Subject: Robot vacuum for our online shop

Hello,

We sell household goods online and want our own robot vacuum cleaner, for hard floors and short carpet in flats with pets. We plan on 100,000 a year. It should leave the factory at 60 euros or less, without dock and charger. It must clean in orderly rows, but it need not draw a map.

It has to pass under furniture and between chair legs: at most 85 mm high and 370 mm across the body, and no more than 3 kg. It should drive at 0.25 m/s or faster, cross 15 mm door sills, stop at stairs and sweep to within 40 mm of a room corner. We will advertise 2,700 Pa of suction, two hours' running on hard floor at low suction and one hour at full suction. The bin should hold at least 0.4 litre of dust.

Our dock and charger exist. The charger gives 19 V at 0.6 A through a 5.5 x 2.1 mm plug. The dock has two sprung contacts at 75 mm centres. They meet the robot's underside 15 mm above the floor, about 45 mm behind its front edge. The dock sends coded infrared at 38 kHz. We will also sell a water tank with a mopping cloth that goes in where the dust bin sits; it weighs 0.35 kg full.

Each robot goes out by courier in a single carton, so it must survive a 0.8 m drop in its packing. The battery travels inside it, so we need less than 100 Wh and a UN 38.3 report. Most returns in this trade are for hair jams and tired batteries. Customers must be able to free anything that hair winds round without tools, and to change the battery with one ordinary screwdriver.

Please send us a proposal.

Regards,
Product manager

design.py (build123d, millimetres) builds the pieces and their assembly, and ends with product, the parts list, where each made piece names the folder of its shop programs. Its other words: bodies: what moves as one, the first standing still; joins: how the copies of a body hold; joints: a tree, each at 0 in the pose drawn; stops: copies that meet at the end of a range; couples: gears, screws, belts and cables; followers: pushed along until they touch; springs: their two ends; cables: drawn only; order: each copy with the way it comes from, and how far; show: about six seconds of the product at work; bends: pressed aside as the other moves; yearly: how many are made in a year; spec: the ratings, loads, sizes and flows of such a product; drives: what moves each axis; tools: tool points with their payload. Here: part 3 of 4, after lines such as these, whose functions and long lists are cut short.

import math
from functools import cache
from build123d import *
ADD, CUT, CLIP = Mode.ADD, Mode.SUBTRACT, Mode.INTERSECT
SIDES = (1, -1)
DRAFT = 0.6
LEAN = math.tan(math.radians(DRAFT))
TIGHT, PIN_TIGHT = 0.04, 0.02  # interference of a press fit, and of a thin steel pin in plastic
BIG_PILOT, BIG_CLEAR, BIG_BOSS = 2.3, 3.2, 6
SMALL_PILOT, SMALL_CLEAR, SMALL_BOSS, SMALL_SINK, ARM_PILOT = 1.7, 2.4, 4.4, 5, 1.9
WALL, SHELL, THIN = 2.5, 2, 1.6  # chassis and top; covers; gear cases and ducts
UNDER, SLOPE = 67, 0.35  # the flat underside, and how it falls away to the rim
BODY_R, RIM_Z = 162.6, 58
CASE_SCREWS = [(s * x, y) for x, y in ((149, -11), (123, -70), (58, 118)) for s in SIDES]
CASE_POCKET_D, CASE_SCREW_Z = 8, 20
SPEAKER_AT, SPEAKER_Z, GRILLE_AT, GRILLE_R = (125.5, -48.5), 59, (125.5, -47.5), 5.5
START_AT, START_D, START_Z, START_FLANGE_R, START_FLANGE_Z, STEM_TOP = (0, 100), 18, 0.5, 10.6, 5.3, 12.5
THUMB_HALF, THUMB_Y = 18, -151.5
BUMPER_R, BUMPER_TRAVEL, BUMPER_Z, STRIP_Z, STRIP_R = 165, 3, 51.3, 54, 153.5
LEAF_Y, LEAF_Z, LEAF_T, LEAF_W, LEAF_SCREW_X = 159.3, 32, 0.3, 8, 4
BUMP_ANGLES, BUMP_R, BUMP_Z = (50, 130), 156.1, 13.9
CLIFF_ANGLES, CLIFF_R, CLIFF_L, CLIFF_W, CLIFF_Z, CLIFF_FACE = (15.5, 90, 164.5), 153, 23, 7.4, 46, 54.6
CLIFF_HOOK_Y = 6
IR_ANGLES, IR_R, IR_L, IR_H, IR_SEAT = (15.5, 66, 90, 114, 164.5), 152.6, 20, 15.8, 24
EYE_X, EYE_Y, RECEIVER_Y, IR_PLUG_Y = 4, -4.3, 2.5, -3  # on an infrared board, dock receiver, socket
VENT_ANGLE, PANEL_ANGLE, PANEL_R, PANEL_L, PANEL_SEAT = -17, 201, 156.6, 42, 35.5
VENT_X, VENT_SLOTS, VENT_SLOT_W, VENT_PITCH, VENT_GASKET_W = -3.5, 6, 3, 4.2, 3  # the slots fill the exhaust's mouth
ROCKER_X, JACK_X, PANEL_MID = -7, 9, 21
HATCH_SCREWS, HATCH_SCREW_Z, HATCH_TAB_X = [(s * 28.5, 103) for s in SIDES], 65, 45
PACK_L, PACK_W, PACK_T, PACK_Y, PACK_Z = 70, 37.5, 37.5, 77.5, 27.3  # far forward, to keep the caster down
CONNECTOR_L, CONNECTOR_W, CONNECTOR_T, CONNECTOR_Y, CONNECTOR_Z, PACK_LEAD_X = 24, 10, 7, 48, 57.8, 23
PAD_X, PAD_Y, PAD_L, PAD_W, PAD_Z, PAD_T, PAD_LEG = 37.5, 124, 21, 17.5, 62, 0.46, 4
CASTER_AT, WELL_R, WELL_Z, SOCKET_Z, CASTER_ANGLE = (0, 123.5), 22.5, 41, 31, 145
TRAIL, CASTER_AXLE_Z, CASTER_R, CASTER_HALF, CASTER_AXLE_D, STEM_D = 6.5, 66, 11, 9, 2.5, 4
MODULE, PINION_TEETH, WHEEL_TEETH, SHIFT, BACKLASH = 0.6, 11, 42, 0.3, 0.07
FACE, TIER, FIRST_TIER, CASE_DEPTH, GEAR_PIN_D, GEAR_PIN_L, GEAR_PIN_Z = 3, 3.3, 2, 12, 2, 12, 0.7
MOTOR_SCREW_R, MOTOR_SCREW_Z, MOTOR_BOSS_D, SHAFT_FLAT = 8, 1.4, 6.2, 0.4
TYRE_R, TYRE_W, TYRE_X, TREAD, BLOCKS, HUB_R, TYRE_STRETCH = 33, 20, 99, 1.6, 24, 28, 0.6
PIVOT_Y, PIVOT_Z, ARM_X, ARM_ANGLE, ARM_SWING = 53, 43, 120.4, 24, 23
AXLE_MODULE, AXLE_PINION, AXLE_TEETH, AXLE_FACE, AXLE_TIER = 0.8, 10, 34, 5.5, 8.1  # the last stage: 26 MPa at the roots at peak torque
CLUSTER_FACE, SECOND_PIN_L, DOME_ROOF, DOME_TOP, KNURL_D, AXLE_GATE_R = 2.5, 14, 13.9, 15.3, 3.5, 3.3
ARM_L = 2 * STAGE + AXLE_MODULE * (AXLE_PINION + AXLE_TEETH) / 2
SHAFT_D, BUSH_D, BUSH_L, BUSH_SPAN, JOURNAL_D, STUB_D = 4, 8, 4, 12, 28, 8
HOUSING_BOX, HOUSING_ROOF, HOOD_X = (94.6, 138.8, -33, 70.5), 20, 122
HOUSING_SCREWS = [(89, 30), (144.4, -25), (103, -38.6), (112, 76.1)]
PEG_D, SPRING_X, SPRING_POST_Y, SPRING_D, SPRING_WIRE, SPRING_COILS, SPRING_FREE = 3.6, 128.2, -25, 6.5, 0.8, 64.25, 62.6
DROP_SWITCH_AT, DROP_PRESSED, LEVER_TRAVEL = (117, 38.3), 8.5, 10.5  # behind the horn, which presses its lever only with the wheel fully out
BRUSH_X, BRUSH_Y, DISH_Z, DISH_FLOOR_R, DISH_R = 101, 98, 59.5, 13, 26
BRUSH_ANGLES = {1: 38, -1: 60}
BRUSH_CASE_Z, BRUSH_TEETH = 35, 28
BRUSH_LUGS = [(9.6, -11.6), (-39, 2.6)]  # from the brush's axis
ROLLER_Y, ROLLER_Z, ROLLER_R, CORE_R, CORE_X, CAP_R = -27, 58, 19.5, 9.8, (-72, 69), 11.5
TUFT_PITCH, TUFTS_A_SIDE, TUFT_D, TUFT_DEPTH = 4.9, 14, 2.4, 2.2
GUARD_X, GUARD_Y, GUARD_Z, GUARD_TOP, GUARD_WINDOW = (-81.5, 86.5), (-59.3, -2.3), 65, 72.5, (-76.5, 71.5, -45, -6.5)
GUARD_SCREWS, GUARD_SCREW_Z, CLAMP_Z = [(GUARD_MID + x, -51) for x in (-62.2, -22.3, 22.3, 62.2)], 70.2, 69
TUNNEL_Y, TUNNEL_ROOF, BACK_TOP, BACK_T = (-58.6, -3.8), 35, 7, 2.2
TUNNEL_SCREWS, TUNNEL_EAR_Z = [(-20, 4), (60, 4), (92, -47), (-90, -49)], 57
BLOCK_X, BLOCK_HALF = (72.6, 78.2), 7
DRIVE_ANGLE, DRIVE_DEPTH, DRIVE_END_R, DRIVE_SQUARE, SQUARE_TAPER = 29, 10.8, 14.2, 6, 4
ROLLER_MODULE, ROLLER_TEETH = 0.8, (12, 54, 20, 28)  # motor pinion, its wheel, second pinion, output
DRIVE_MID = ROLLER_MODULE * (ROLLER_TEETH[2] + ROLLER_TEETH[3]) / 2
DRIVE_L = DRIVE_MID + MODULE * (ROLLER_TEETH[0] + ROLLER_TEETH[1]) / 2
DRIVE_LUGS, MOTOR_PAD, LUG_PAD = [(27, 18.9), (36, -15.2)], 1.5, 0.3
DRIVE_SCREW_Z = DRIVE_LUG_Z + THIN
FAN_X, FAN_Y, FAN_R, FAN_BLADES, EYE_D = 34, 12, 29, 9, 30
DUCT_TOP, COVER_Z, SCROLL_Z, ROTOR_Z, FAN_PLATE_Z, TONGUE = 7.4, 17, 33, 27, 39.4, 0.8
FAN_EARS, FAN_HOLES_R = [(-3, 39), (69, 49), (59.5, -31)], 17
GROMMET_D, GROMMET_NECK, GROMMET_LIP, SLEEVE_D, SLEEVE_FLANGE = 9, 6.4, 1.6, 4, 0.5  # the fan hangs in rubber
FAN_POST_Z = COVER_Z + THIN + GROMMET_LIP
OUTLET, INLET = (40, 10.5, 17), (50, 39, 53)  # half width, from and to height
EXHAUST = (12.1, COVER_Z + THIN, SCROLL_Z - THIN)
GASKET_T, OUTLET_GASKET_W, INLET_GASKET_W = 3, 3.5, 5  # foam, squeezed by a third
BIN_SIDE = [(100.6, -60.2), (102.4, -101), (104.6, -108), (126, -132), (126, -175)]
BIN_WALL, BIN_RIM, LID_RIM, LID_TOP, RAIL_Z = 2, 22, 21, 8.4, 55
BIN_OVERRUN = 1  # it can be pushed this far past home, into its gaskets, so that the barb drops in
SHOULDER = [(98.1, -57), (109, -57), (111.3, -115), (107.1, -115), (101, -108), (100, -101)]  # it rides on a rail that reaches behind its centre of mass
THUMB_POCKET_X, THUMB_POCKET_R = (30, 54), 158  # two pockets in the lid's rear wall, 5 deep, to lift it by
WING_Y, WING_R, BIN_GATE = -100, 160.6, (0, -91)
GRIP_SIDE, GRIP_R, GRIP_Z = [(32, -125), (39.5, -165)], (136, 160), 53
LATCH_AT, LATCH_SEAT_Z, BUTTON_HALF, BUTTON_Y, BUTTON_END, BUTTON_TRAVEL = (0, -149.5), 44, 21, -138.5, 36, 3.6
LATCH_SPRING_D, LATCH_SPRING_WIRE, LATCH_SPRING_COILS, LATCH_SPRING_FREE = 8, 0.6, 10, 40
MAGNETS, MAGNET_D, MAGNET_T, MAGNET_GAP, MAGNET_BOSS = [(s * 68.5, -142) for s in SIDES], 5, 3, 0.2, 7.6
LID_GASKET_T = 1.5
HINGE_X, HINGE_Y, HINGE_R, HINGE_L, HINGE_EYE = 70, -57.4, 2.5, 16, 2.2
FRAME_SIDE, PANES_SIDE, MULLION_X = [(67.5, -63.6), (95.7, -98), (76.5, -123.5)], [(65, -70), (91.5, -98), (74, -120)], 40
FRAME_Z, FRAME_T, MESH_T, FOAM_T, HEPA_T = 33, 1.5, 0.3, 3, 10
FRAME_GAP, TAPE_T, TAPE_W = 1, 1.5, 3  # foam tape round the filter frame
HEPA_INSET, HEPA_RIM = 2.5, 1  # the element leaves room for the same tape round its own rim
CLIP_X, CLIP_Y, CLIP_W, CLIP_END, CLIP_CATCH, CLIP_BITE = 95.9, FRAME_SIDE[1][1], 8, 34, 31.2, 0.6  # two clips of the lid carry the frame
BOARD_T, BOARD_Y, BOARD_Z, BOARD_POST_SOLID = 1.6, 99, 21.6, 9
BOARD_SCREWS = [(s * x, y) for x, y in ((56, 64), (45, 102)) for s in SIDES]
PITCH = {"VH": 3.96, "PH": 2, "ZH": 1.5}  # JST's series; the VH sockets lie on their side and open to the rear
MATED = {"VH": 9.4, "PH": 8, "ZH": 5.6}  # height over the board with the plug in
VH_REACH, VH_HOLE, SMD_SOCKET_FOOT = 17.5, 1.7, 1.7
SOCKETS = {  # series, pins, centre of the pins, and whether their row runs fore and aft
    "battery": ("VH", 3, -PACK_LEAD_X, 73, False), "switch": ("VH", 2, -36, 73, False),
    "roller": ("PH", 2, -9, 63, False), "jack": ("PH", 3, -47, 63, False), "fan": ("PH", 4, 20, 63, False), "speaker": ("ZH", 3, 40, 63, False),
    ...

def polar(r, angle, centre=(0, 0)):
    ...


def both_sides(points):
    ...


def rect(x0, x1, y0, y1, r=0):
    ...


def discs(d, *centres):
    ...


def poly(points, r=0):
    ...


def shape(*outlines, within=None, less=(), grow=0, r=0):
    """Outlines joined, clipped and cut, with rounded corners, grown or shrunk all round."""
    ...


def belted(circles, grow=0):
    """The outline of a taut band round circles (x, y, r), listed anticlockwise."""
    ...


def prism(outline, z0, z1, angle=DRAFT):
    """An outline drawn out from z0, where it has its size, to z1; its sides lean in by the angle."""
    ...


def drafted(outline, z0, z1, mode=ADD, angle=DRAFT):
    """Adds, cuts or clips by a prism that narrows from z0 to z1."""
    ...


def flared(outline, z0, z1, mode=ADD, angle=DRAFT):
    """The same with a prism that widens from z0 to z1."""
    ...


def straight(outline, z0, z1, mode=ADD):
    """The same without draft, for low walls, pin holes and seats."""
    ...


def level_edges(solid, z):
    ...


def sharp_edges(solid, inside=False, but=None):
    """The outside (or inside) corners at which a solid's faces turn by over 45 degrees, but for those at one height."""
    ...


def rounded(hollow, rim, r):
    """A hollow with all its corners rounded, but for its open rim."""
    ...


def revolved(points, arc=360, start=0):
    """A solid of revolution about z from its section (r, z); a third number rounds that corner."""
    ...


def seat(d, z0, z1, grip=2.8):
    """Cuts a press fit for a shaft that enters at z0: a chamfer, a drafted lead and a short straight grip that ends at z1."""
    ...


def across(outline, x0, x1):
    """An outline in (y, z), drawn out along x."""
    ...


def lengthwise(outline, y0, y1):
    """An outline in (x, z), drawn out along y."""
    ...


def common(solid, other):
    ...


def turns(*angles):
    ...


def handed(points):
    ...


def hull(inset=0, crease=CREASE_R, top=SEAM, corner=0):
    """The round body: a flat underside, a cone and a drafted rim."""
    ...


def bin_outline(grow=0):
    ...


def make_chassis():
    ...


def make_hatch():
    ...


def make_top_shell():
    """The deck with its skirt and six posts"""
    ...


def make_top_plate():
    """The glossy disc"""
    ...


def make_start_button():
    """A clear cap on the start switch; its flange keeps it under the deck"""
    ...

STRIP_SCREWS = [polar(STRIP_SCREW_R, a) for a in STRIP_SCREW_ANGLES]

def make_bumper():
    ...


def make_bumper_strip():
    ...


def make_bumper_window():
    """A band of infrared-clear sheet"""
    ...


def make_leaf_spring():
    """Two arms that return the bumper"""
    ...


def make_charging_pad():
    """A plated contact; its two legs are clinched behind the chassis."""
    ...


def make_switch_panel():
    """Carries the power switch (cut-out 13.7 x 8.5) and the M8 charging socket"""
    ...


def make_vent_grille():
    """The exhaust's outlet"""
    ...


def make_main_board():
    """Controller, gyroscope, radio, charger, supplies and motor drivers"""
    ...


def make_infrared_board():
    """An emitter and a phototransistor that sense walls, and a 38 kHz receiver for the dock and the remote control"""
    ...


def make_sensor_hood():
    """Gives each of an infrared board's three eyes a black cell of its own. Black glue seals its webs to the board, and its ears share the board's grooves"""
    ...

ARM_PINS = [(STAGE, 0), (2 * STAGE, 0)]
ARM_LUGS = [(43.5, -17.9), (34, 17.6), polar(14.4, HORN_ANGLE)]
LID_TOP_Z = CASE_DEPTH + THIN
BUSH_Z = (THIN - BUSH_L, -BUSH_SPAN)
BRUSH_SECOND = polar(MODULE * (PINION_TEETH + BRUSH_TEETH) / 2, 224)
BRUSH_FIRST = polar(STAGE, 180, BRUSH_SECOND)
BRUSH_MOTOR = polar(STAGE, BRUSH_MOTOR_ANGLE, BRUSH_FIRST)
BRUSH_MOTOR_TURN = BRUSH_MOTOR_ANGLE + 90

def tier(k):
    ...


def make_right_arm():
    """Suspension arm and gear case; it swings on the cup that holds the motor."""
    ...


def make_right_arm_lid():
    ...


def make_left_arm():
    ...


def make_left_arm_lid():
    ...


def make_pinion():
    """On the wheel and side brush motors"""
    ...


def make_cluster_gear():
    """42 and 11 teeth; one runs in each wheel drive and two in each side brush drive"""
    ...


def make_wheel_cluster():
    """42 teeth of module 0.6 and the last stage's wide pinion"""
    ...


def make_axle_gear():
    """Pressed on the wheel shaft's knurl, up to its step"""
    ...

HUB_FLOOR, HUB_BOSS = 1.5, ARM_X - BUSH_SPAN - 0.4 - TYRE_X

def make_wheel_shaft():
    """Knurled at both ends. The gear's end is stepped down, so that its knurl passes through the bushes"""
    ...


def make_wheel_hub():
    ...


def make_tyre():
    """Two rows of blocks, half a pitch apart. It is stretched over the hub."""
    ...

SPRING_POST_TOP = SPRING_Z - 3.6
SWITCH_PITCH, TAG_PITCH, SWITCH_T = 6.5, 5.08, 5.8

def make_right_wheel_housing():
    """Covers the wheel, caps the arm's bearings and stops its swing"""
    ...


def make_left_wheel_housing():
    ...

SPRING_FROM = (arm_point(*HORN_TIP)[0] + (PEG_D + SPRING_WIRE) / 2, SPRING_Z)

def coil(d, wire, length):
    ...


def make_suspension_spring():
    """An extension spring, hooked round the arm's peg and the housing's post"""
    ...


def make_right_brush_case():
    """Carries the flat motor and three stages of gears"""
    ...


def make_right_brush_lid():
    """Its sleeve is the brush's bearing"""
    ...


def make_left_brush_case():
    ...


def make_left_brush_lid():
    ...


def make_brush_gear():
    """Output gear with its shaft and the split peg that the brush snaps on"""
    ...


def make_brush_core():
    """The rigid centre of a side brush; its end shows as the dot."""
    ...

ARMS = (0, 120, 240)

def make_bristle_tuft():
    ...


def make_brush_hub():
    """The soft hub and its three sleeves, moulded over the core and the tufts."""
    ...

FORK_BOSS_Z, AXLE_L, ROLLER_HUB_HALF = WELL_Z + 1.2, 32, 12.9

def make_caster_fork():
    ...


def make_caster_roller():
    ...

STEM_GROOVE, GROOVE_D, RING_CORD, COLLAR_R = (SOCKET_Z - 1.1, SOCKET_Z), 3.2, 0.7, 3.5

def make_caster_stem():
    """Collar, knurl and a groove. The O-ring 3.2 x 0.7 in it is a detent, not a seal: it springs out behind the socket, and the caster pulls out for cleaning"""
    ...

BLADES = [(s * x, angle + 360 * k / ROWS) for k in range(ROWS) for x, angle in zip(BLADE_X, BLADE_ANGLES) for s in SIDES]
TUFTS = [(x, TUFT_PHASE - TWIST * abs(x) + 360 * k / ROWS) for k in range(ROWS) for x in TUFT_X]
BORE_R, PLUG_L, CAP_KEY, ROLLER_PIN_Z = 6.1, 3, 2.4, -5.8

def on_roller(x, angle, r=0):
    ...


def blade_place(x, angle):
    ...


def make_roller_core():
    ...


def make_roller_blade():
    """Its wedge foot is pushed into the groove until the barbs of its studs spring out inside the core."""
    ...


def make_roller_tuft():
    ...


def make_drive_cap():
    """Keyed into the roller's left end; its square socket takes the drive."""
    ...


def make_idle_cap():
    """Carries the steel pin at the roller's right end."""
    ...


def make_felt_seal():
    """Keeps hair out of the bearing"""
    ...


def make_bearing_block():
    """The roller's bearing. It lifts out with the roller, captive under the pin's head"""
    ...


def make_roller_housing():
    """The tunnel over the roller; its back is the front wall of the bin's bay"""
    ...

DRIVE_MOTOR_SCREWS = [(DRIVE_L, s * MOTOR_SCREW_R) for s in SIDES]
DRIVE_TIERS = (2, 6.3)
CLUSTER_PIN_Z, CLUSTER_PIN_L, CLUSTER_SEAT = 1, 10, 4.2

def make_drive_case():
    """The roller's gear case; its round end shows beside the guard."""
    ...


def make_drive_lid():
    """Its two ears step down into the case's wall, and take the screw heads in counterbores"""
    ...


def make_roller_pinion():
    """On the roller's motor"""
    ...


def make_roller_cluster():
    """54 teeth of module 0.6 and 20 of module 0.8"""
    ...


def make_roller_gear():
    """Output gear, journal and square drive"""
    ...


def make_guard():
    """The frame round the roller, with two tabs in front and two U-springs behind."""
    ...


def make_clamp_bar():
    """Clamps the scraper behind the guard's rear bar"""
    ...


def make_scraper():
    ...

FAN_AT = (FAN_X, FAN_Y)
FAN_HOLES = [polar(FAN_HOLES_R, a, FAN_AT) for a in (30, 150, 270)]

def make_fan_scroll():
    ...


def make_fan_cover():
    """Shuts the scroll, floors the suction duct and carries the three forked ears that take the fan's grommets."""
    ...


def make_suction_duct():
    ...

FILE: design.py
IMPELLER_Z = (21.2, 29.3, 30.6)  # the shroud's face, the blades' foot, the back of the plate
BLADE_SINK = 0.5  # the blades' tops lie in grooves of the shroud, which centre it


def fan_blade(half):
    with BuildSketch() as blade:
        with BuildLine():
            SagittaArc(polar(EYE_D / 2 + 2.6, 0), polar(FAN_R - 1.6, 55), -2.6)
            offset(amount=half, side=Side.BOTH)
        make_face()
    return blade.sketch


@cache
def make_impeller():
    top, foot, back = IMPELLER_Z
    with BuildPart() as impeller:
        add(revolved([(0, 17), (3.1, 17), (3.2, ROTOR_Z - 1.6, THIN / 2), (12, ROTOR_Z - 1.6), (13.8, ROTOR_Z), (13.9, foot), (FAN_R, foot), (FAN_R, back), (12.6, back), (12.5, ROTOR_Z + 0.6), (12, ROTOR_Z), (0, ROTOR_Z)]))
        seat(3, ROTOR_Z, 17)
        with PolarLocations(0, FAN_BLADES):
            drafted(fan_blade(0.7), foot + 0.5, top - BLADE_SINK, angle=1.2)
        fillet([root for root in level_edges(impeller, foot) if root.radius < FAN_R - 0.1 or not root.is_closed], (back - foot) / 2)
    return impeller.part


@cache
def make_impeller_shroud():
    top, eye = IMPELLER_Z[0], EYE_D / 2 + 0.6
    with BuildPart() as shroud:
        add(revolved([(eye, top - 2.2), (eye + 1.1, top - 2.2), (eye + 1.2, top - 1.5), (FAN_R, top - 1.5), (FAN_R, top), (eye + 0.6, top), (eye, top - 0.6)]))
        with PolarLocations(0, FAN_BLADES):
            straight(fan_blade(0.54), top - BLADE_SINK, top + 1, CUT)
    return shroud.part


def port_gasket(width, half, z0, z1):
    high = (z1 - z0) / 2
    with BuildPart() as gasket:
        straight(shape(rect(-half - width, half + width, -high - width, high + width, 2 + width), less=[rect(-half, half, -high, high, 2)]), 0, GASKET_T)
    return gasket.part


@cache
def make_inlet_gasket():
    return port_gasket(INLET_GASKET_W, *INLET)


@cache
def make_outlet_gasket():
    return port_gasket(OUTLET_GASKET_W, *OUTLET)


@cache
def make_vent_gasket():
    return port_gasket(VENT_GASKET_W, *EXHAUST)


# Bin

LATCH_SPRING_Z = (LID_TOP + 0.2 + THIN, LATCH_SEAT_Z - THIN)
TRAY_TOP = FRAME_Z - FRAME_T - MESH_T - FOAM_T - HEPA_T


def grip_outline(grow=0):
    inner, outer = GRIP_R
    return shape(poly(both_sides(GRIP_SIDE)), within=discs(2 * outer), less=[discs(2 * inner)], r=5, grow=grow)


def button_shaft(grow=0):
    return rect(-BUTTON_HALF - 0.5 - grow, BUTTON_HALF + 0.5 + grow, -175, BUTTON_Y + 0.5 + grow, 3 + grow)


def lid_outline(grow=0):
    return shape(bin_outline(grow), within=discs(2 * (BODY_R + (RIM_Z - BIN_RIM) * LEAN + grow)), less=[button_shaft(-grow)])


@cache
def bin_body(inset):
    t, top = inset, BIN_RIM - inset
    wings = [] if t else [shape(rect(-170, 170, -170, WING_Y), less=[discs(2 * WING_R)])]
    with BuildPart() as body:
        add(hull(t, top=top))
        drafted(shape(bin_outline(-t), *wings), top, 70, CLIP)
        for s in SIDES:  # shoulders that ride on the rails
            flared(shape(poly([(s * x, y) for x, y in SHOULDER][::-s]), grow=t), RAIL_Z - 1.05 - t, 70, CUT)
        flared(grip_outline(t), GRIP_Z - t, 70, CUT)  # finger recess
        flared(discs(12 + 2 * t, LATCH_AT), LATCH_SEAT_Z - t * THIN / BIN_WALL, 60, CUT)
    return body.part


def knuckles(spans, z0, z1):
    section = shape(discs(2 * HINGE_R, (HINGE_Y, BIN_RIM)), rect(BIN_SIDE[0][1] - 1, HINGE_Y, z0, z1))
    return [across(section, s * (HINGE_X + a), s * (HINGE_X + b)) for s in SIDES for a, b in spans]


def hinge_bore(d, s, out=HINGE_L / 2 + 1):
    return across(discs(d, (HINGE_Y, BIN_RIM)), s * (HINGE_X - HINGE_L / 2 - 1), s * (HINGE_X + out))


def bin_inlet(y1=-59):
    return lengthwise(rect(-INLET[0], INLET[0], *INLET[1:], 2), -63, y1)


def bin_outlet(y1=-59):
    return lengthwise(rect(-OUTLET[0], OUTLET[0], *OUTLET[1:], 2), -63.5, y1)


@cache
def make_bin():
    (x, y), rim = LATCH_AT, BIN_RIM - BIN_WALL
    with BuildPart() as dust_bin:
        add(bin_body(0))
        with BuildPart(mode=CUT) as room:
            add(bin_body(BIN_WALL))
            corners = [(edge, edge @ 0.5) for edge in sharp_edges(room, but=rim)]
            along_walls = [edge for edge, mid in corners if mid.Y > BIN_SIDE[2][1]]
            round_recess = [edge for edge, mid in corners if abs(mid.X) < GRIP_SIDE[1][0] and mid.Z > GRIP_Z and mid.Y < WING_Y]
            fillet(along_walls + round_recess, BIN_WALL / 2)
            add(rounded(common(hull(BIN_WALL, top=rim), prism(bin_outline(-BIN_WALL), rim, 70)), rim, BIN_WALL / 2), mode=CLIP)  # and along the rear wall
            flared(shape(button_shaft(THIN), less=[button_shaft()]), BIN_RIM - 3, GRIP_Z, CUT)
            flared(discs(MAGNET_BOSS, *MAGNETS), BIN_RIM - 3, 64, CUT)
        roots = level_edges(dust_bin, GRIP_Z - BIN_WALL)
        fillet([root for root in sharp_edges(dust_bin, inside=True) if root in roots], THIN / 2)  # of the button's shaft and its spring's seat
        straight(shape(shape(discs(14.6, LATCH_AT), rect(-BUTTON_HALF, BUTTON_HALF, y - 0.6, y + 0.6), rect(-0.6, 0.6, -GRIP_R[1] - 0.5, 0.5 - GRIP_R[0])), less=[discs(12.4, LATCH_AT)]), GRIP_Z - 1, GRIP_Z + 2.8)
        straight(shape(rect(-BUTTON_HALF - 1.4, BUTTON_HALF + 1.4, -165, BUTTON_Y, 3), within=discs(2 * GRIP_R[1] + 1), less=[rect(-BUTTON_HALF, BUTTON_HALF, -170, BUTTON_Y - 1.4, 2)]), GRIP_Z - 1, GRIP_Z + 1.2)
        straight(shape(*(rect(s * (BUTTON_HALF - 3), s * (BUTTON_HALF + 0.5), y + v - 0.5, y + v + 0.5) for s in SIDES for v in (-2.3, 2.3))), GRIP_Z - 1, GRIP_Z + 1.2)
        straight(discs(3.6, *handed([(29, -146)])), GRIP_Z - 0.4, 60, CUT)
        straight(shape(discs(8, BIN_GATE), less=[discs(6, BIN_GATE)]), UNDER - 0.3, 70, CUT)  # ring round the gate
        straight(discs(SMALL_BOSS + 0.1, LATCH_AT), 40, 46, CUT)  # guides the button's post
        straight(discs(MAGNET_D + 0.1, *MAGNETS), BIN_RIM - 1, BIN_RIM + MAGNET_T, CUT)
        drafted(discs(4.4, *MAGNETS), BIN_RIM, 55, CUT)
        add(bin_inlet(), mode=CUT)
        add(knuckles([(-HINGE_L / 2, -5), (5, HINGE_L / 2)], BIN_RIM, BIN_RIM + HINGE_R))
        add([hinge_bore(2 - PIN_TIGHT, s) for s in SIDES], mode=CUT)
    return dust_bin.part


def frame_outline(grow=0):
    return shape(poly(both_sides(FRAME_SIDE), 4), grow=grow)


def clip_outline(x0, x1, width=CLIP_W):
    return shape(*(rect(s * x0, s * x1, CLIP_Y - width / 2, CLIP_Y + width / 2) for s in SIDES))


def clip_window(s, out=CLIP_X + 2):
    return across(rect(CLIP_Y - CLIP_W / 4, CLIP_Y + CLIP_W / 4, CLIP_CATCH - 3, CLIP_CATCH + 0.1), s * (CLIP_X - 1), s * out)


def thumb_spans(grow, v0, v1, r=0):
    return shape(*(rect(s * (THUMB_POCKET_X[0] - grow), s * (THUMB_POCKET_X[1] + grow), v0, v1, r) for s in SIDES))


def thumb_pockets():
    with BuildPart() as pockets:
        add(Plane.XZ * prism(thumb_spans(0, LID_TOP + BIN_WALL - 0.2, LID_RIM - BIN_WALL + 0.2, 1), 180, 140))
        straight(discs(2 * THUMB_POCKET_R), 0, BIN_RIM, CUT)
    return pockets.part


@cache
def make_bin_lid():
    """Holds the filters; clean air leaves by the slot in its front"""
    ceiling = LID_TOP + BIN_WALL
    with BuildPart() as lid:
        drafted(lid_outline(), LID_RIM, LID_TOP)
        with BuildPart(mode=CUT) as room:
            flared(lid_outline(-BIN_WALL - 0.12), ceiling, LID_RIM + 1)
            front = rect(-71.5, 71.5, -66, -61)  # the filter's wall meets the lid's squarely
            flared(shape(frame_outline(FRAME_GAP + 1.4), front, clip_outline(90, CLIP_X + 1.3, CLIP_W + 0.4), less=[frame_outline(FRAME_GAP + 0.02)]), LID_RIM + 2, LID_TOP, CUT)
            flared(shape(thumb_spans(1.6, -170, -130), less=[discs(2 * (THUMB_POCKET_R - BIN_WALL))]), LID_RIM + 2, LID_TOP, CUT)
            flared(shape(*(rect(x - 0.6, x + 0.6, -125, -72) for x in (-66, -33, 0, 33, 66))), TRAY_TOP, LID_TOP, CUT)
            fillet(level_edges(room, ceiling), 0.4 * BIN_WALL)
            flared(discs(MAGNET_BOSS, *MAGNETS), LID_RIM + 2, LID_TOP, CUT)
        straight(discs(MAGNET_D + 0.1, *MAGNETS), BIN_RIM - MAGNET_GAP - MAGNET_T, 23, CUT)
        flared(discs(4, *MAGNETS), ceiling, 23, CUT)
        add([bin_outlet(), thumb_pockets()], mode=CUT)
        flared(clip_outline(CLIP_X, CLIP_X + 1), CLIP_END, LID_RIM - 0.5)
        add([clip_window(s) for s in SIDES], mode=CUT)
        straight(shape(*(rect(s * 11.3, s * 12.7, BUTTON_Y - 0.1, BUTTON_Y + 1.2) for s in SIDES)), LID_TOP + 1, LID_RIM)  # back the button against the gaskets' push
        add(knuckles([(-4.7, 4.7)], BIN_RIM - HINGE_R, LID_RIM))
        add([hinge_bore(HINGE_EYE, s) for s in SIDES], mode=CUT)
    return lid.part


@cache
def make_lid_gasket():
    """Soft self-adhesive foam on the lid's rim, squeezed by a third. It pushes with 3 N where the magnets pull with 10"""
    with BuildPart() as gasket:
        straight(shape(lid_outline(-0.1), less=[lid_outline(0.1 - BIN_WALL)]), 0, LID_GASKET_T)
    return gasket.part


@cache
def make_filter_frame():
    """A tray with three panes, two grips and two barbs for the lid's clips."""
    floor = FRAME_Z - FRAME_T
    with BuildPart() as frame:
        drafted(frame_outline(), TRAY_TOP, FRAME_Z)
        flared(frame_outline(-1.6), floor, TRAY_TOP - 1, CUT)
        mullions = [rect(s * MULLION_X - 2, s * MULLION_X + 2, -130, -60) for s in SIDES]
        straight(shape(poly(both_sides(PANES_SIDE)), less=mullions, r=3), floor - 1, FRAME_Z + 1, CUT)
        for s in SIDES:
            straight(belted([(s * 72.5, -73, 0.7), (s * 89, -92, 0.7)]), FRAME_Z - 1, FRAME_Z + 3)
            barb = [(CLIP_X - 2.2, CLIP_CATCH - 6), (CLIP_X + CLIP_BITE, CLIP_CATCH - 0.6), (CLIP_X + CLIP_BITE, CLIP_CATCH), (CLIP_X - 2.2, CLIP_CATCH)]
            add(lengthwise(poly([(s * x, z) for x, z in barb]), CLIP_Y - CLIP_W / 4 + 0.3, CLIP_Y + CLIP_W / 4 - 0.3))
    return frame.part


def filter_sheet(thick):
    with BuildPart() as sheet:
        straight(frame_outline(-1.65), 0, thick)
    return sheet.part


@cache
def make_mesh():
    return filter_sheet(MESH_T)


@cache
def make_foam_filter():
    return filter_sheet(FOAM_T)


def button_outline(t):
    return shape(rect(t - BUTTON_HALF, BUTTON_HALF - t, -175, BUTTON_Y - t, 2.6 - t), within=discs(2 * (BODY_R + 0.4 - t)))


BUTTON_LIP = BIN_RIM - BUTTON_TRAVEL


def button_relief():
    """Below its lip the button slides on the bin's rear wall, with 0.15 of play."""
    return revolved([(GRIP_R[1] + 0.87, BUTTON_LIP), (175, BUTTON_LIP), (175, 45), (GRIP_R[1] + 0.59, 45)], 40, 250)


@cache
def make_bin_button():
    """Pressed from the top, it draws its barb out of the top shell."""
    top, pad = LID_TOP + 0.2, 2.6
    thumb = lambda t: shape(rect(0.8 + t - THUMB_HALF, THUMB_HALF - 0.8 - t, -175, THUMB_Y - BIN_OVERRUN - 0.2 - t, 2.6 - t), within=discs(2 * (BODY_R - t)))
    catch, nose = THUMB_Y + WALL, BUTTON_Y - 0.5
    barb = [(nose, top + 0.5), (nose, top), (catch + 1.2, top - 3.4), (catch + 0.32, top - 3.4), (catch - 0.1, top + 0.5)]  # a 21 degree ramp; the catch leans 6, and locks itself
    with BuildPart() as button:
        for end in (top, BUTTON_END):
            drafted(button_outline(0.2), BUTTON_LIP, end)
        drafted(thumb(0), top + 0.5, pad)
        add(common(across(poly(barb), -9, 9), prism(rect(-8, 8, -160, -130), top + 1, 0)))
        with BuildPart(mode=CUT):
            add(rounded(prism(button_outline(1.7), BUTTON_END + 1, top + THIN), BUTTON_END + 1, THIN / 2))
            add(rounded(prism(thumb(1.6), top + 3, pad + THIN), top + 3, THIN / 2))
        add(button_relief(), mode=CUT)
        flared(discs(SMALL_BOSS - 0.2, LATCH_AT), LATCH_SEAT_Z, top + 1)
        drafted(discs(SMALL_PILOT, LATCH_AT), LATCH_SEAT_Z, LATCH_SEAT_Z - 8, CUT)
    return button.part


@cache
def make_button_spring():
    """A compression spring"""
    return coil(LATCH_SPRING_D, LATCH_SPRING_WIRE, LATCH_SPRING_Z[1] - LATCH_SPRING_Z[0])


# Bought parts


@cache
def screw(d, length, tapping=True):
    """A cross-recessed pan head screw."""
    head, high = (1.9 * d, 0.83 * d) if tapping else (2 * d, 0.84 * d)
    tip = [(0.1 * d, -length), (d / 2, 0.8 * d - length)] if tapping else [(d / 2 - 0.3, -length), (d / 2, 0.3 - length)]
    with BuildPart() as fastener:
        add(revolved([(0, -length), *tip, (d / 2, 0), (head / 2, 0), (head / 2, 0.55 * high), (0.32 * head, high), (0, high)]))
        with turns(0, 90):
            straight(rect(-0.28 * head, 0.28 * head, -0.11 * d, 0.11 * d), 0.4 * high, high + 1, CUT)
    return fastener.part


@cache
def pin(d, length):
    with BuildPart() as dowel:
        Cylinder(d / 2, length, align=(Align.CENTER, Align.CENTER, Align.MIN))
        chamfer(dowel.edges().filter_by(GeomType.CIRCLE), 0.2)
    return dowel.part


@cache
def make_roller_pin():
    with BuildPart() as headed:
        add(revolved([(0, 0), (1.2, 0), (1.5, 0.5), (1.5, 14), (2.5, 14), (2.5, 14.7), (2.2, 15), (0, 15)]))
    return headed.part


@cache
def make_fan_grommet():
    bore, neck, r, top = SLEEVE_D / 2, GROMMET_NECK / 2, GROMMET_D / 2, COVER_Z - GROMMET_LIP
    with BuildPart() as grommet:
        add(revolved([(bore, top), (r, top), (r, COVER_Z), (neck, COVER_Z), (neck, COVER_Z + THIN), (r, COVER_Z + THIN), (r, FAN_POST_Z), (bore, FAN_POST_Z)]))
    return grommet.part


SLEEVE_TOP = COVER_Z - GROMMET_LIP + 0.3 - SLEEVE_FLANGE


@cache
def make_fan_sleeve():
    """The screw tightens on it, and squeezes the grommet by 0.3 only."""
    with BuildPart() as sleeve:
        straight(discs(SLEEVE_D), SLEEVE_TOP, FAN_POST_Z)
        straight(discs(GROMMET_D - 1), SLEEVE_TOP, SLEEVE_TOP + SLEEVE_FLANGE)
        straight(discs(BIG_CLEAR), 0, FAN_POST_Z + 1, CUT)
    return sleeve.part


@cache
def mated_plug(series, pins, foot=0):
    """It stands on z = 0 over its pins"""
    half, high = PITCH[series] * (pins - 1) / 2 + {"VH": 1.95, "PH": 1.95, "ZH": 1.5}[series], MATED[series] + foot
    back, front = {"VH": (2, -VH_REACH), "PH": (1.7, -2.8), "ZH": (1.3, -2.2)}[series]
    with BuildPart() as pair:
        if series == "VH":
            straight(rect(-half, half, back, -2), 0, high - 1)
            straight(rect(0.1 - half, half - 0.1, -2, front), 0, high - 1.8)
            straight(rect(-2, 2, -1, front + 3), high - 2, high)  # latch
        else:
            straight(rect(-half - foot / 2, half + foot / 2, back, front), 0, high - 1.2)
            straight(rect(0.5 - half, half - 0.5, back - 0.3, front + 0.6), high - 1.2, high - 0.6)
            straight(rect(-half, half, back, front + 0.2), high - 0.6, high)
    return pair.part


@cache
def ring(outer, inner, high):
    return coil(outer, (outer - inner) / 2, high)


@cache
def make_caster_ring():
    with BuildPart() as o_ring:
        Torus((GROOVE_D + RING_CORD) / 2, RING_CORD / 2)
    return o_ring.part


def motor_can(d, length, boss_d, boss_h, shaft_d):
    """A drawn can with its bearing boss and two M2.5 holes, its face on z = 0."""
    add(revolved([(0, -length), (d / 2 - 0.5, -length), (d / 2 - 0.5, 3 - length), (d / 2, 3 - length), (d / 2, -0.8), (d / 2 - 0.8, 0), (boss_d / 2, 0), (boss_d / 2, boss_h), (0, boss_h)]))
    straight(discs(shaft_d + 0.04), -4, 3, CUT)
    straight(discs(2.5, *handed([(MOTOR_SCREW_R, 0)])), -3.5, 1, CUT)


WHEEL_MOTOR_L, BRUSH_MOTOR_L, ROLLER_MOTOR_L = 30.8, 19.5, 37.8


@cache
def make_wheel_motor():
    with BuildPart() as motor:
        motor_can(24.4, WHEEL_MOTOR_L, MOTOR_BOSS_D, 1.5, 2)
        straight(discs(23), -WHEEL_MOTOR_L, -WHEEL_MOTOR_L - 1.6)  # encoder board, magnet disc and socket
        straight(discs(12), -WHEEL_MOTOR_L - 1.6, -WHEEL_MOTOR_L - 5)
        straight(rect(-6, 6, 6.5, 10), -WHEEL_MOTOR_L - 1.6, -WHEEL_MOTOR_L - 6.5)
    return motor.part


@cache
def make_brush_motor():
    with BuildPart() as motor:
        motor_can(32, BRUSH_MOTOR_L, MOTOR_BOSS_D, 1.5, 2)
        straight(discs(7), -BRUSH_MOTOR_L, -BRUSH_MOTOR_L - 1)
        straight(shape(*(rect(x - 1, x + 1, 8, 8.4) for x in (-3, 3))), -BRUSH_MOTOR_L, -BRUSH_MOTOR_L - 2.5)
    return motor.part


@cache
def make_roller_motor():
    with BuildPart() as motor:
        motor_can(27.7, ROLLER_MOTOR_L, 10, 2, 2.3)
        straight(discs(10), -ROLLER_MOTOR_L, -ROLLER_MOTOR_L - 2.5)
        straight(shape(*(rect(s * 9.1 - 0.2, s * 9.1 + 0.2, -1.4, 1.4) for s in SIDES)), -ROLLER_MOTOR_L, -ROLLER_MOTOR_L - 5)
    return motor.part


@cache
def motor_shaft(d, length, flat_from):
    with BuildPart() as shaft:
        add(revolved([(0, -3.9), (d / 2, -3.9), (d / 2, length - 0.2), (d / 2 - 0.2, length), (0, length)]))
        straight(rect(d / 2 - SHAFT_FLAT, d, -d, d), flat_from, length + 1, CUT)
    return shaft.part


@cache
def make_fan_stator():
    """Plate 37 x 36 with three holes on a 34 circle, driver board, windings and four-pin socket."""
    holes = [(x - FAN_X, y - FAN_Y) for x, y in FAN_HOLES]
    with BuildPart() as stator:
        straight(shape(belted([(*h, 4) for h in holes]), discs(30), less=[discs(3.5, *holes)]), FAN_PLATE_Z, FAN_PLATE_Z + 1.2)
        straight(shape(rect(-18, 18, -17, 13, 3), less=[discs(7.4, *holes)]), FAN_PLATE_Z - 1.2, FAN_PLATE_Z)
        straight(discs(20), ROTOR_Z + 2, FAN_PLATE_Z - 1)
        straight(rect(13, 18, -10, 1), FAN_PLATE_Z - 5, FAN_PLATE_Z - 1)
        straight(discs(3.04), ROTOR_Z, FAN_PLATE_Z - 0.5, CUT)
    return stator.part


@cache
def make_fan_rotor():
    with BuildPart() as rotor:
        add(revolved([(0, ROTOR_Z - 13), (1.3, ROTOR_Z - 13), (1.5, ROTOR_Z - 12.8), (1.5, ROTOR_Z), (11.3, ROTOR_Z), (11.9, ROTOR_Z + 0.6), (11.9, ROTOR_Z + 8.9), (10.3, ROTOR_Z + 8.9), (10.3, ROTOR_Z + 1.8),
                      (1.5, ROTOR_Z + 1.8), (1.5, FAN_PLATE_Z - 0.6), (0, FAN_PLATE_Z - 0.6)]))
    return rotor.part


@cache
def make_battery():
    """Four 18650 cells, two by two in a sleeve, with their protection board."""
    with BuildPart() as pack:
        add(across(rect(-PACK_W / 2, PACK_W / 2, 0, PACK_T, 9.3), -PACK_L / 2, PACK_L / 2))
        chamfer(pack.faces().filter_by(Axis.X).edges(), 0.8)
    return pack.part


@cache
def make_battery_connector():
    with BuildPart() as connector:
        straight(rect(-CONNECTOR_L / 2, CONNECTOR_L / 2, -CONNECTOR_W / 2, CONNECTOR_W / 2, 0.6), 0, CONNECTOR_T - 1.4)
        straight(rect(-5, 7, -2, 2), CONNECTOR_T - 2, CONNECTOR_T)  # latch
    return connector.part


@cache
def make_cliff_sensor():
    with BuildPart() as sensor:
        straight(rect(-CLIFF_W / 2, CLIFF_W / 2, -CLIFF_L / 2, CLIFF_L / 2, 1), CLIFF_Z, CLIFF_FACE)
        straight(rect(-2.6, 2.6, -0.4, 0.4), CLIFF_FACE - 0.5, 60, CUT)  # groove between emitter and receiver
        x, under = -CLIFF_W / 2, CLIFF_Z - WALL - 0.05
        hook = poly([(x, CLIFF_FACE - 2), (x, under), (x - 0.55, under), (x + 0.2, under - 1.4), (x + 0.9, under - 1.4), (x + 0.9, CLIFF_FACE - 2)])
        for y in (CLIFF_HOOK_Y, -CLIFF_HOOK_Y):  # hooks that snap behind the pocket's floor
            straight(rect(x - 1, x + 1.6, y - 2, y + 2), CLIFF_Z - 1, CLIFF_FACE - 2.5, CUT)
            add(lengthwise(hook, y - 1.5, y + 1.5))
    return sensor.part


@cache
def make_speaker():
    with BuildPart() as speaker:
        add(revolved([(0, -0.8), (5, -1.6), (12, -0.5), (12, 0), (14, 0), (14, -1.4), (11, -2.6), (6.75, -2.6), (6.75, -5), (0, -5)]))
    return speaker.part


LEVER_AT, LEVER_LIFT = (-5.4, 5.3, SWITCH_T / 2), 12.5


@cache
def make_microswitch():
    with BuildPart() as case:
        straight(shape(rect(-6.4, 6.4, -1.5, 5, 0.4), less=[discs(2, *handed([(SWITCH_PITCH / 2, 0)]))]), 0, SWITCH_T)
        straight(discs(1.3, LEVER_AT[:2]), 1.2, SWITCH_T - 1.2, CUT)
        straight(shape(*(rect(x - 0.25, x + 0.25, -5, -1.5) for x in (-TAG_PITCH, 0, TAG_PITCH))), 2.3, 3.5)
    return case.part


@cache
def make_microswitch_lever():
    with BuildPart() as lever:
        with Locations(Location(LEVER_AT, (0, 0, LEVER_LIFT))):
            straight(shape(discs(1.2), rect(0, 10.8, -0.15, 0.15)), -1.6, 1.6)
    return lever.part


@cache
def make_power_switch():
    with BuildPart() as housing:
        straight(rect(-7.5, 7.5, -5.25, 5.25, 1), 0, 1.5)
        straight(rect(-6.6, 6.6, -4.1, 4.1), -10.5, 0)
        add(lengthwise(shape(*(poly([(s * 6.55, -2), (s * 7.3, -2.4), (s * 6.55, -6.8)]) for s in SIDES)), -1.9, 1.9))
        straight(rect(-5.6, 5.6, -3.4, 3.4), -4, 2, CUT)
        add(lengthwise(discs(1.3, (0, 0.75)), -3.85, 3.85), mode=CUT)
        straight(shape(*(rect(x - 0.4, x + 0.4, -1.4, 1.4) for x in (0, 5))), -16.5, -10.5)
    return housing.part


@cache
def make_power_rocker():
    with BuildPart() as rocker:
        with Locations(Location((0, 0, 0.75), (0, -11, 0))):
            add(lengthwise(shape(discs(10.9), within=poly([(0, 1.05), (5.5, 2.1), (5.5, -2), (-5.5, -2), (-5.5, 2.1)])), -3.25, 3.25))
            add(lengthwise(discs(1.2), -3.8, 3.8))
    return rocker.part


@cache
def make_charging_socket():
    with BuildPart() as socket:
        add(revolved([(0, -13), (3.25, -13), (3.25, -8), (4, -8), (4, 0), (5, 0), (5, 2), (2.85, 2), (2.85, -7), (1, -7), (1, 0.5), (0, 0.5)]))
    return socket.part


@cache
def make_socket_nut():
    with BuildPart() as nut:
        with BuildSketch():
            RegularPolygon(5, 6, major_radius=False)
            Circle(4, mode=CUT)
        extrude(amount=2)
    return nut.part


@cache
def make_start_switch():
    with BuildPart() as switch:
        straight(rect(-3, 3, -3, 3, 0.3), 0, 3.6)
        straight(discs(3.6), 1, 4, CUT)
    return switch.part


@cache
def make_start_stem():
    with BuildPart() as stem:
        straight(discs(3.5), 1.3, BOARD_Z - BOARD_T - STEM_TOP)
    return stem.part


@cache
def make_filter_seal():
    """Foam tape round the filter frame: it shuts the way past the filters."""
    with BuildPart() as tape:
        straight(shape(frame_outline(TAPE_T), less=[frame_outline()]), 0, TAPE_W)
    return tape.part


@cache
def make_hepa_filter():
    """Pleated media glued into a thin frame."""
    with BuildPart() as hepa:
        straight(frame_outline(-HEPA_INSET), 0, HEPA_T)
        with BuildPart(mode=CUT):
            pleats = [poly([(x - 1.9, -1), (x + 1.9, -1), (x, HEPA_T - 1)]) for x in range(-90, 91, 4)]
            add(lengthwise(shape(*pleats), -130, -60))
            straight(frame_outline(-HEPA_INSET - HEPA_RIM), -2, HEPA_T, CLIP)
    return hepa.part


@cache
def make_hepa_seal():
    """Foam tape round the element's rim, squeezed by a third in the filter frame"""
    with BuildPart() as tape:
        straight(shape(frame_outline(TAPE_T - HEPA_INSET), less=[frame_outline(-HEPA_INSET)]), 0, TAPE_W)
    return tape.part


# Places

FLIP = Rot(180, 0, 0)
X, Y, Z = (1, 0, 0), (0, 1, 0), (0, 0, 1)
FROM_TOP, FROM_REAR = (0, 0, -1), (0, -1, 0)
NAMES = {1: "right", -1: "left"}
ARM = {s: Location(Plane((s * ARM_X, PIVOT_Y, PIVOT_Z), x_dir=(0, *polar(1, 180 - ARM_ANGLE)), z_dir=(s, 0, 0))) for s in SIDES}
WHEEL = {s: ARM[s] * Pos(ARM_L, 0, TYRE_X - ARM_X) for s in SIDES}
BRUSH_CASE = {s: Pos(s * BRUSH_X, BRUSH_Y, BRUSH_CASE_Z) for s in SIDES}
BRUSH = {s: Pos(s * BRUSH_X, BRUSH_Y) * Rot(0, 0, BRUSH_ANGLES[s]) for s in SIDES}
DRIVE = Location(Plane((GUARD_X[0], ROLLER_Y, ROLLER_Z), x_dir=(0, *polar(1, DRIVE_ANGLE - 90)), z_dir=(-1, 0, 0)))
ROLLER = Pos(0, ROLLER_Y, ROLLER_Z)
CASTER = Pos(*CASTER_AT) * Rot(0, 0, CASTER_ANGLE)
CASTER_AXLE = CASTER * Pos(TRAIL, 0, CASTER_AXLE_Z) * Rot(90, 0, 0)
BUMPER = Pos(0, BUMPER_TRAVEL)
LEAF = Pos(0, LEAF_Y, LEAF_Z) * Rot(-90, 0, 0)
FAN = Pos(*FAN_AT)
START = Pos(*START_AT, BOARD_Z - BOARD_T) * FLIP
DROP_SWITCHES = [Pos(*DROP_SWITCH_AT, HOUSING_ROOF - SWITCH_T), Pos(-DROP_SWITCH_AT[0], DROP_SWITCH_AT[1], HOUSING_ROOF) * Rot(0, 180, 0)]
BUMP_SWITCHES = [Rot(0, 0, BUMP_ANGLES[0] - 90) * Pos(0, BUMP_R, BUMP_Z) * Rot(0, 180, 0), Rot(0, 0, BUMP_ANGLES[1] - 90) * Pos(0, BUMP_R, BUMP_Z - SWITCH_T)]
SWITCHES = DROP_SWITCHES + BUMP_SWITCHES
PRESSED = (DROP_PRESSED, DROP_PRESSED, 0, 0)
LEVERS = [place * Pos(LEVER_AT) * Rot(0, 0, -angle) * Pos(LEVER_AT).inverse() for place, angle in zip(SWITCHES, PRESSED)]
SPRING_PLACES = [Pos(s * SPRING_X, *SPRING_FROM) * Rot(90, 0, 0) * Rot(0, 0, 90) for s in SIDES]


def on_wall(angle, r, z):
    """x along the wall, z outward."""
    return Rot(0, 0, angle) * Location(Plane((r, 0, z), x_dir=Y, z_dir=X))


def on_back(half, z0, z1):
    z = (z0 + z1) / 2
    return Pos(0, TUNNEL_Y[0] + (GUARD_Z - z) * LEAN, z) * Rot(90 - DRAFT, 0, 0)


def facing_duct(half, z0, z1):
    z = (z0 + z1) / 2
    return Pos(0, TUNNEL_Y[0] + BACK_T + (GUARD_Z - 2 * TUNNEL_ROOF + z) * LEAN, z) * Rot(-90 - DRAFT, 0, 0)


def at(place, x=0, y=0, z=0):
    return tuple((place * Pos(x, y, z)).position)


def way(place, x=0, y=0, z=1):
    return tuple((place * Pos(x, y, z)).position - place.position)


def meshed(centres, counts, turn):
    """The turn of each gear of a train, from the output back to the motor, that puts teeth into gaps."""
    turns_ = [turn]
    for a, b, (mine, theirs) in zip(centres, centres[1:], counts):
        line = math.degrees(math.atan2(b[1] - a[1], b[0] - a[0]))
        turns_.append(line + 180 + 180 / theirs - (turns_[-1] - line) * mine / theirs)
    return [Pos(*centre) * Rot(0, 0, t) for centre, t in zip(centres, turns_)]


def plugs(series, pins):
    """The places of the main board's sockets of one kind."""
    return [Pos(x, y, BOARD_Z - BOARD_T) * Rot(0, 180, 0) * Rot(0, 0, 90 * turned) for *kind, x, y, turned in SOCKETS.values() if kind == [series, pins]]


PANEL, VENT = (on_wall(angle, PANEL_R, PANEL_MID) for angle in (PANEL_ANGLE, VENT_ANGLE))

VENT_MOUTH = VENT * Pos(VENT_X, sum(EXHAUST[1:]) / 2 - PANEL_MID)
INFRARED = [on_wall(angle, IR_R, IR_SEAT - IR_H / 2) for angle in IR_ANGLES]
INFRARED_PLUGS = [place * Pos(0, IR_PLUG_Y) * Rot(0, 180, 0) for place in INFRARED]
ROCKER, JACK = PANEL * Pos(ROCKER_X, 0, SHELL), PANEL * Pos(JACK_X, 0, SHELL)
CLUSTERS = [(WHEEL_TEETH, PINION_TEETH)] * 2
WHEEL_MESHES, BRUSH_MESHES = [(AXLE_TEETH, AXLE_PINION), *CLUSTERS], [(BRUSH_TEETH, PINION_TEETH), *CLUSTERS]
ROLLER_MESHES = [(ROLLER_TEETH[3], ROLLER_TEETH[2]), (ROLLER_TEETH[1], ROLLER_TEETH[0])]
WHEEL_TRAIN = {s: [ARM[s] * g for g in meshed([(ARM_L, 0), *reversed(ARM_PINS), (0, 0)], WHEEL_MESHES, 0)] for s in SIDES}
BRUSH_TRAIN = {s: [BRUSH_CASE[s] * g for g in meshed([(s * x, y) for x, y in ((0, 0), BRUSH_SECOND, BRUSH_FIRST, BRUSH_MOTOR)], BRUSH_MESHES, BRUSH_ANGLES[s])] for s in SIDES}
ROLLER_TRAIN = [DRIVE * g for g in meshed([(0, 0), (DRIVE_MID, 0), (DRIVE_L, 0)], ROLLER_MESHES, DRIVE_ANGLE)]
TRAINS = [*WHEEL_TRAIN.values(), *BRUSH_TRAIN.values()]
SHARED_CLUSTERS = [(train[2], 0) for train in TRAINS] + [(train[1], 1) for train in TRAINS[2:]]  # place and tier
WHEEL_MOTORS = [ARM[s] * Rot(0, 0, 90) for s in SIDES]
BRUSH_MOTORS = [BRUSH_CASE[s] * Pos(s * BRUSH_MOTOR[0], BRUSH_MOTOR[1]) * Rot(0, 0, s * BRUSH_MOTOR_TURN) for s in SIDES]
ROLLER_MOTOR = DRIVE * Pos(DRIVE_L, 0, -MOTOR_PAD) * Rot(0, 0, 90)
ROLLER_END = {s: ROLLER * Pos(CORE_X[s > 0], 0, 0) * Rot(0, s * 90, 0) for s in SIDES}

if __name__ == "__main__":
    big, small = screw(2.9, 9.5), screw(2.2, 6.5)
    assembly = Compound(children=[
        Location() * make_chassis(),  # Chassis-1
        Location() * make_top_shell(),  # Top shell-1
        Location() * make_top_plate(),  # Top plate-1
        *[Pos(x, y, CASE_SCREW_Z) * big for x, y in CASE_SCREWS],  # Case screw
        Location() * make_hatch(),  # Hatch-1
        *[Pos(x, y, HATCH_SCREW_Z) * small for x, y in HATCH_SCREWS],  # Hatch screw
        Pos(0, PACK_Y, PACK_Z) * make_battery(),  # Battery-1
        Pos(0, CONNECTOR_Y, CONNECTOR_Z) * make_battery_connector(),  # Battery connector-1
        *[Pos(s * PAD_X, PAD_Y, PAD_Z) * FLIP * make_charging_pad() for s in SIDES],  # Charging pad
        BUMPER * make_bumper(),  # Bumper-1
        BUMPER * make_bumper_strip(),  # Bumper strip-1
        BUMPER * make_bumper_window(),  # Bumper window-1
        *[BUMPER * Pos(x, y, STRIP_Z - 1.5) * small for x, y in STRIP_SCREWS],  # Strip screw
        LEAF * make_leaf_spring(),  # Leaf spring-1
        *[LEAF * Pos(s * LEAF_SCREW_X, 0, LEAF_T) * small for s in SIDES],  # Leaf screw
        *[place * make_microswitch() for place in SWITCHES],  # Microswitch
        *[place * make_microswitch_lever() for place in LEVERS],  # Microswitch lever
        *[Rot(0, 0, a) * Pos(CLIFF_R, 0) * make_cliff_sensor() for a in CLIFF_ANGLES],  # Cliff sensor
        *[place * make_infrared_board() for place in INFRARED],  # Infrared board
        *[place * Pos(0, 0, BOARD_T) * make_sensor_hood() for place in INFRARED],  # Sensor hood
        *[place * mated_plug("ZH", 5, SMD_SOCKET_FOOT) for place in INFRARED_PLUGS],  # Infrared plug
        Pos(*SPEAKER_AT, SPEAKER_Z) * make_speaker(),  # Speaker-1
        PANEL * make_switch_panel(),  # Switch panel-1
        ROCKER * make_power_switch(),  # Power switch-1
        ROCKER * make_power_rocker(),  # Power rocker-1
        JACK * make_charging_socket(),  # Charging socket-1
        JACK * Pos(0, 0, -SHELL - 2) * make_socket_nut(),  # Socket nut-1
        VENT * make_vent_grille(),  # Vent grille-1
        VENT_MOUTH * Pos(0, 0, -GASKET_T) * make_vent_gasket(),  # Vent gasket-1
        Pos(0, BOARD_Y, BOARD_Z) * Rot(0, 180, 0) * make_main_board(),  # Main board-1
        *[Pos(x, y, BOARD_Z - BOARD_T) * FLIP * big for x, y in BOARD_SCREWS],  # Board screw
        *[place * mated_plug("VH", 3) for place in plugs("VH", 3)],  # Battery plug
        *[place * mated_plug("VH", 2) for place in plugs("VH", 2)],  # Switch plug
        *[place * mated_plug("PH", 6) for place in plugs("PH", 6)],  # Wheel plug
        *[place * mated_plug("PH", 4) for place in plugs("PH", 4)],  # Fan plug
        *[place * mated_plug("PH", 3) for place in plugs("PH", 3)],  # Charging plug
        *[place * mated_plug("PH", 2) for place in plugs("PH", 2)],  # Two-wire plug
        *[place * mated_plug("ZH", 5) for place in plugs("ZH", 5)],  # Sensor plug
        *[place * mated_plug("ZH", 4) for place in plugs("ZH", 4)],  # Cliff plug
        *[place * mated_plug("ZH", 3) for place in plugs("ZH", 3)],  # Speaker plug
        *[place * mated_plug("ZH", 2) for place in plugs("ZH", 2)],  # Microswitch plug
        START * make_start_switch(),  # Start switch-1
        START * make_start_stem(),  # Start stem-1
        Pos(*START_AT) * make_start_button(),  # Start button-1
        CASTER * make_caster_fork(),  # Caster fork-1
        CASTER * make_caster_stem(),  # Caster stem-1
        Pos(*CASTER_AT, sum(STEM_GROOVE) / 2) * make_caster_ring(),  # Caster ring-1
        CASTER_AXLE * make_caster_roller(),  # Caster roller-1
        CASTER_AXLE * Pos(0, 0, -AXLE_L / 2) * pin(CASTER_AXLE_D, AXLE_L),  # Caster axle-1
        ARM[1] * make_right_arm(),  # Right arm-1
        ARM[-1] * make_left_arm(),  # Left arm-1
        ARM[1] * make_right_arm_lid(),  # Right arm lid-1
        ARM[-1] * make_left_arm_lid(),  # Left arm lid-1
        *[ARM[s] * Pos(u, s * v, LID_TOP_Z) * screw(2.2, 9.5) for s in SIDES for u, v in ARM_LUGS],  # Arm screw
        *[place * make_wheel_motor() for place in WHEEL_MOTORS],  # Wheel motor
        *[place * make_brush_motor() for place in BRUSH_MOTORS],  # Brush motor
        *[train[3] * motor_shaft(2, 8, tier(0) - 0.1) for train in TRAINS[:2]],  # Wheel motor shaft
        *[train[3] * motor_shaft(2, 8, tier(0) - 0.1) for train in TRAINS[2:]],  # Brush motor shaft
        *[place * Pos(s * MOTOR_SCREW_R, 0, MOTOR_SCREW_Z) * screw(2.5, 4, False) for place in WHEEL_MOTORS + BRUSH_MOTORS for s in SIDES],  # Motor screw
        *[train[3] * Pos(0, 0, tier(0) - 0.1) * make_pinion() for train in TRAINS],  # Pinion
        *[place * Pos(0, 0, tier(k)) * make_cluster_gear() for place, k in SHARED_CLUSTERS],  # Cluster gear
        *[place * Pos(0, 0, GEAR_PIN_Z) * pin(GEAR_PIN_D, GEAR_PIN_L) for place, _ in SHARED_CLUSTERS],  # Gear pin
        *[train[1] * Pos(0, 0, tier(1)) * make_wheel_cluster() for train in TRAINS[:2]],  # Wheel cluster
        *[train[1] * Pos(0, 0, GEAR_PIN_Z) * pin(GEAR_PIN_D, SECOND_PIN_L) for train in TRAINS[:2]],  # Wheel cluster pin
        *[train[0] * Pos(0, 0, AXLE_TIER) * make_axle_gear() for train in TRAINS[:2]],  # Axle gear
        *[ARM[s] * Pos(ARM_L, 0, z) * ring(BUSH_D, SHAFT_D + 0.03, BUSH_L) for s in SIDES for z in BUSH_Z],  # Wheel bush
        *[WHEEL[s] * Pos(0, 0, HUB_FLOOR) * make_wheel_shaft() for s in SIDES],  # Wheel shaft
        *[WHEEL[s] * make_wheel_hub() for s in SIDES],  # Wheel hub
        *[WHEEL[s] * make_tyre() for s in SIDES],  # Tyre
        Location() * make_right_wheel_housing(),  # Right wheel housing-1
        Location() * make_left_wheel_housing(),  # Left wheel housing-1
        *[Pos(s * x, y, PIVOT_Z - SHELL) * FLIP * big for s in SIDES for x, y in HOUSING_SCREWS],  # Housing screw
        *[place * make_suspension_spring() for place in SPRING_PLACES],  # Suspension spring
        *[Pos(s * SPRING_X, SPRING_POST_Y, SPRING_POST_TOP - 0.5) * ring(6, 2.7, 0.5) for s in SIDES],  # Spring washer
        *[Pos(s * SPRING_X, SPRING_POST_Y, SPRING_POST_TOP - 0.5) * FLIP * small for s in SIDES],  # Spring screw
        BRUSH_CASE[1] * make_right_brush_case(),  # Right brush case-1
        BRUSH_CASE[-1] * make_left_brush_case(),  # Left brush case-1
        BRUSH_CASE[1] * make_right_brush_lid(),  # Right brush lid-1
        BRUSH_CASE[-1] * make_left_brush_lid(),  # Left brush lid-1
        *[BRUSH_CASE[s] * Pos(s * x, y) * FLIP * screw(2.9, 22) for s in SIDES for x, y in BRUSH_LUGS],  # Brush case screw
        *[train[0] * Pos(0, 0, tier(2)) * make_brush_gear() for train in TRAINS[2:]],  # Brush gear
        BRUSH[1] * make_brush_core(),  # Right brush core-1
        BRUSH[-1] * make_brush_core(),  # Left brush core-1
        *[BRUSH[s] * make_brush_hub() for s in SIDES],  # Brush hub
        *[BRUSH[s] * Rot(0, 0, a) * make_bristle_tuft() for s in SIDES for a in ARMS],  # Bristle tuft
        Location() * make_roller_housing(),  # Roller housing-1
        *[Pos(x, y, TUNNEL_EAR_Z - SHELL) * FLIP * big for x, y in TUNNEL_SCREWS],  # Roller housing screw
        on_back(*INLET) * make_inlet_gasket(),  # Inlet gasket-1
        *[side(*OUTLET) * make_outlet_gasket() for side in (on_back, facing_duct)],  # Outlet gasket
        DRIVE * make_drive_case(),  # Drive case-1
        DRIVE * make_drive_lid(),  # Drive lid-1
        DRIVE * Pos(*DRIVE_LUGS[0], DRIVE_SCREW_Z) * screw(2.2, 16),  # Drive case screw-1
        DRIVE * Pos(*DRIVE_LUGS[1], DRIVE_SCREW_Z) * small,  # Drive lid screw-1
        ROLLER_MOTOR * make_roller_motor(),  # Roller motor-1
        ROLLER_TRAIN[2] * Pos(0, 0, -MOTOR_PAD) * motor_shaft(2.3, 12, MOTOR_PAD + DRIVE_TIERS[1] - 0.4),  # Roller motor shaft-1
        *[DRIVE * Pos(u, v, THIN) * screw(2.5, 6, False) for u, v in DRIVE_MOTOR_SCREWS],  # Roller motor screw
        ROLLER_TRAIN[2] * Pos(0, 0, DRIVE_TIERS[1] - 0.4) * make_roller_pinion(),  # Roller pinion-1
        ROLLER_TRAIN[1] * Pos(0, 0, DRIVE_TIERS[1]) * make_roller_cluster(),  # Roller cluster-1
        ROLLER_TRAIN[1] * Pos(0, 0, CLUSTER_PIN_Z) * pin(3, CLUSTER_PIN_L),  # Cluster pin-1
        ROLLER_TRAIN[0] * Pos(0, 0, DRIVE_TIERS[0] - 0.1) * make_roller_gear(),  # Roller gear-1
        ROLLER * make_roller_core(),  # Roller core-1
        *[ROLLER * blade_place(*b) * make_roller_blade() for b in BLADES],  # Roller blade
        *[ROLLER * on_roller(*t, CORE_R - TUFT_DEPTH) * make_roller_tuft() for t in TUFTS],  # Roller tuft
        ROLLER_END[-1] * make_drive_cap(),  # Drive cap-1
        ROLLER_END[1] * make_idle_cap(),  # Idle cap-1
        ROLLER_END[1] * Pos(0, 0, ROLLER_PIN_Z) * make_roller_pin(),  # Roller pin-1
        ROLLER_END[1] * Pos(0, 0, THIN) * make_felt_seal(),  # Felt seal-1
        Pos(BLOCK_X[0], ROLLER_Y, ROLLER_Z) * Rot(0, 90, 0) * make_bearing_block(),  # Bearing block-1
        Location() * make_guard(),  # Guard-1
        Location() * make_scraper(),  # Scraper-1
        Location() * make_clamp_bar(),  # Clamp bar-1
        *[Pos(x, y, GUARD_SCREW_Z) * small for x, y in GUARD_SCREWS],  # Guard screw
        Location() * make_fan_scroll(),  # Fan scroll-1
        Location() * make_fan_cover(),  # Fan cover-1
        Location() * make_suction_duct(),  # Suction duct-1
        FAN * make_fan_stator(),  # Fan stator-1
        FAN * make_fan_rotor(),  # Fan rotor-1
        FAN * make_impeller(),  # Impeller-1
        FAN * make_impeller_shroud(),  # Impeller shroud-1
        *[Pos(x, y, FAN_PLATE_Z + 1.2) * screw(2.9, 8) for x, y in FAN_HOLES],  # Fan motor screw
        *[Pos(x, y) * make_fan_grommet() for x, y in FAN_EARS],  # Fan grommet
        *[Pos(x, y) * make_fan_sleeve() for x, y in FAN_EARS],  # Fan sleeve
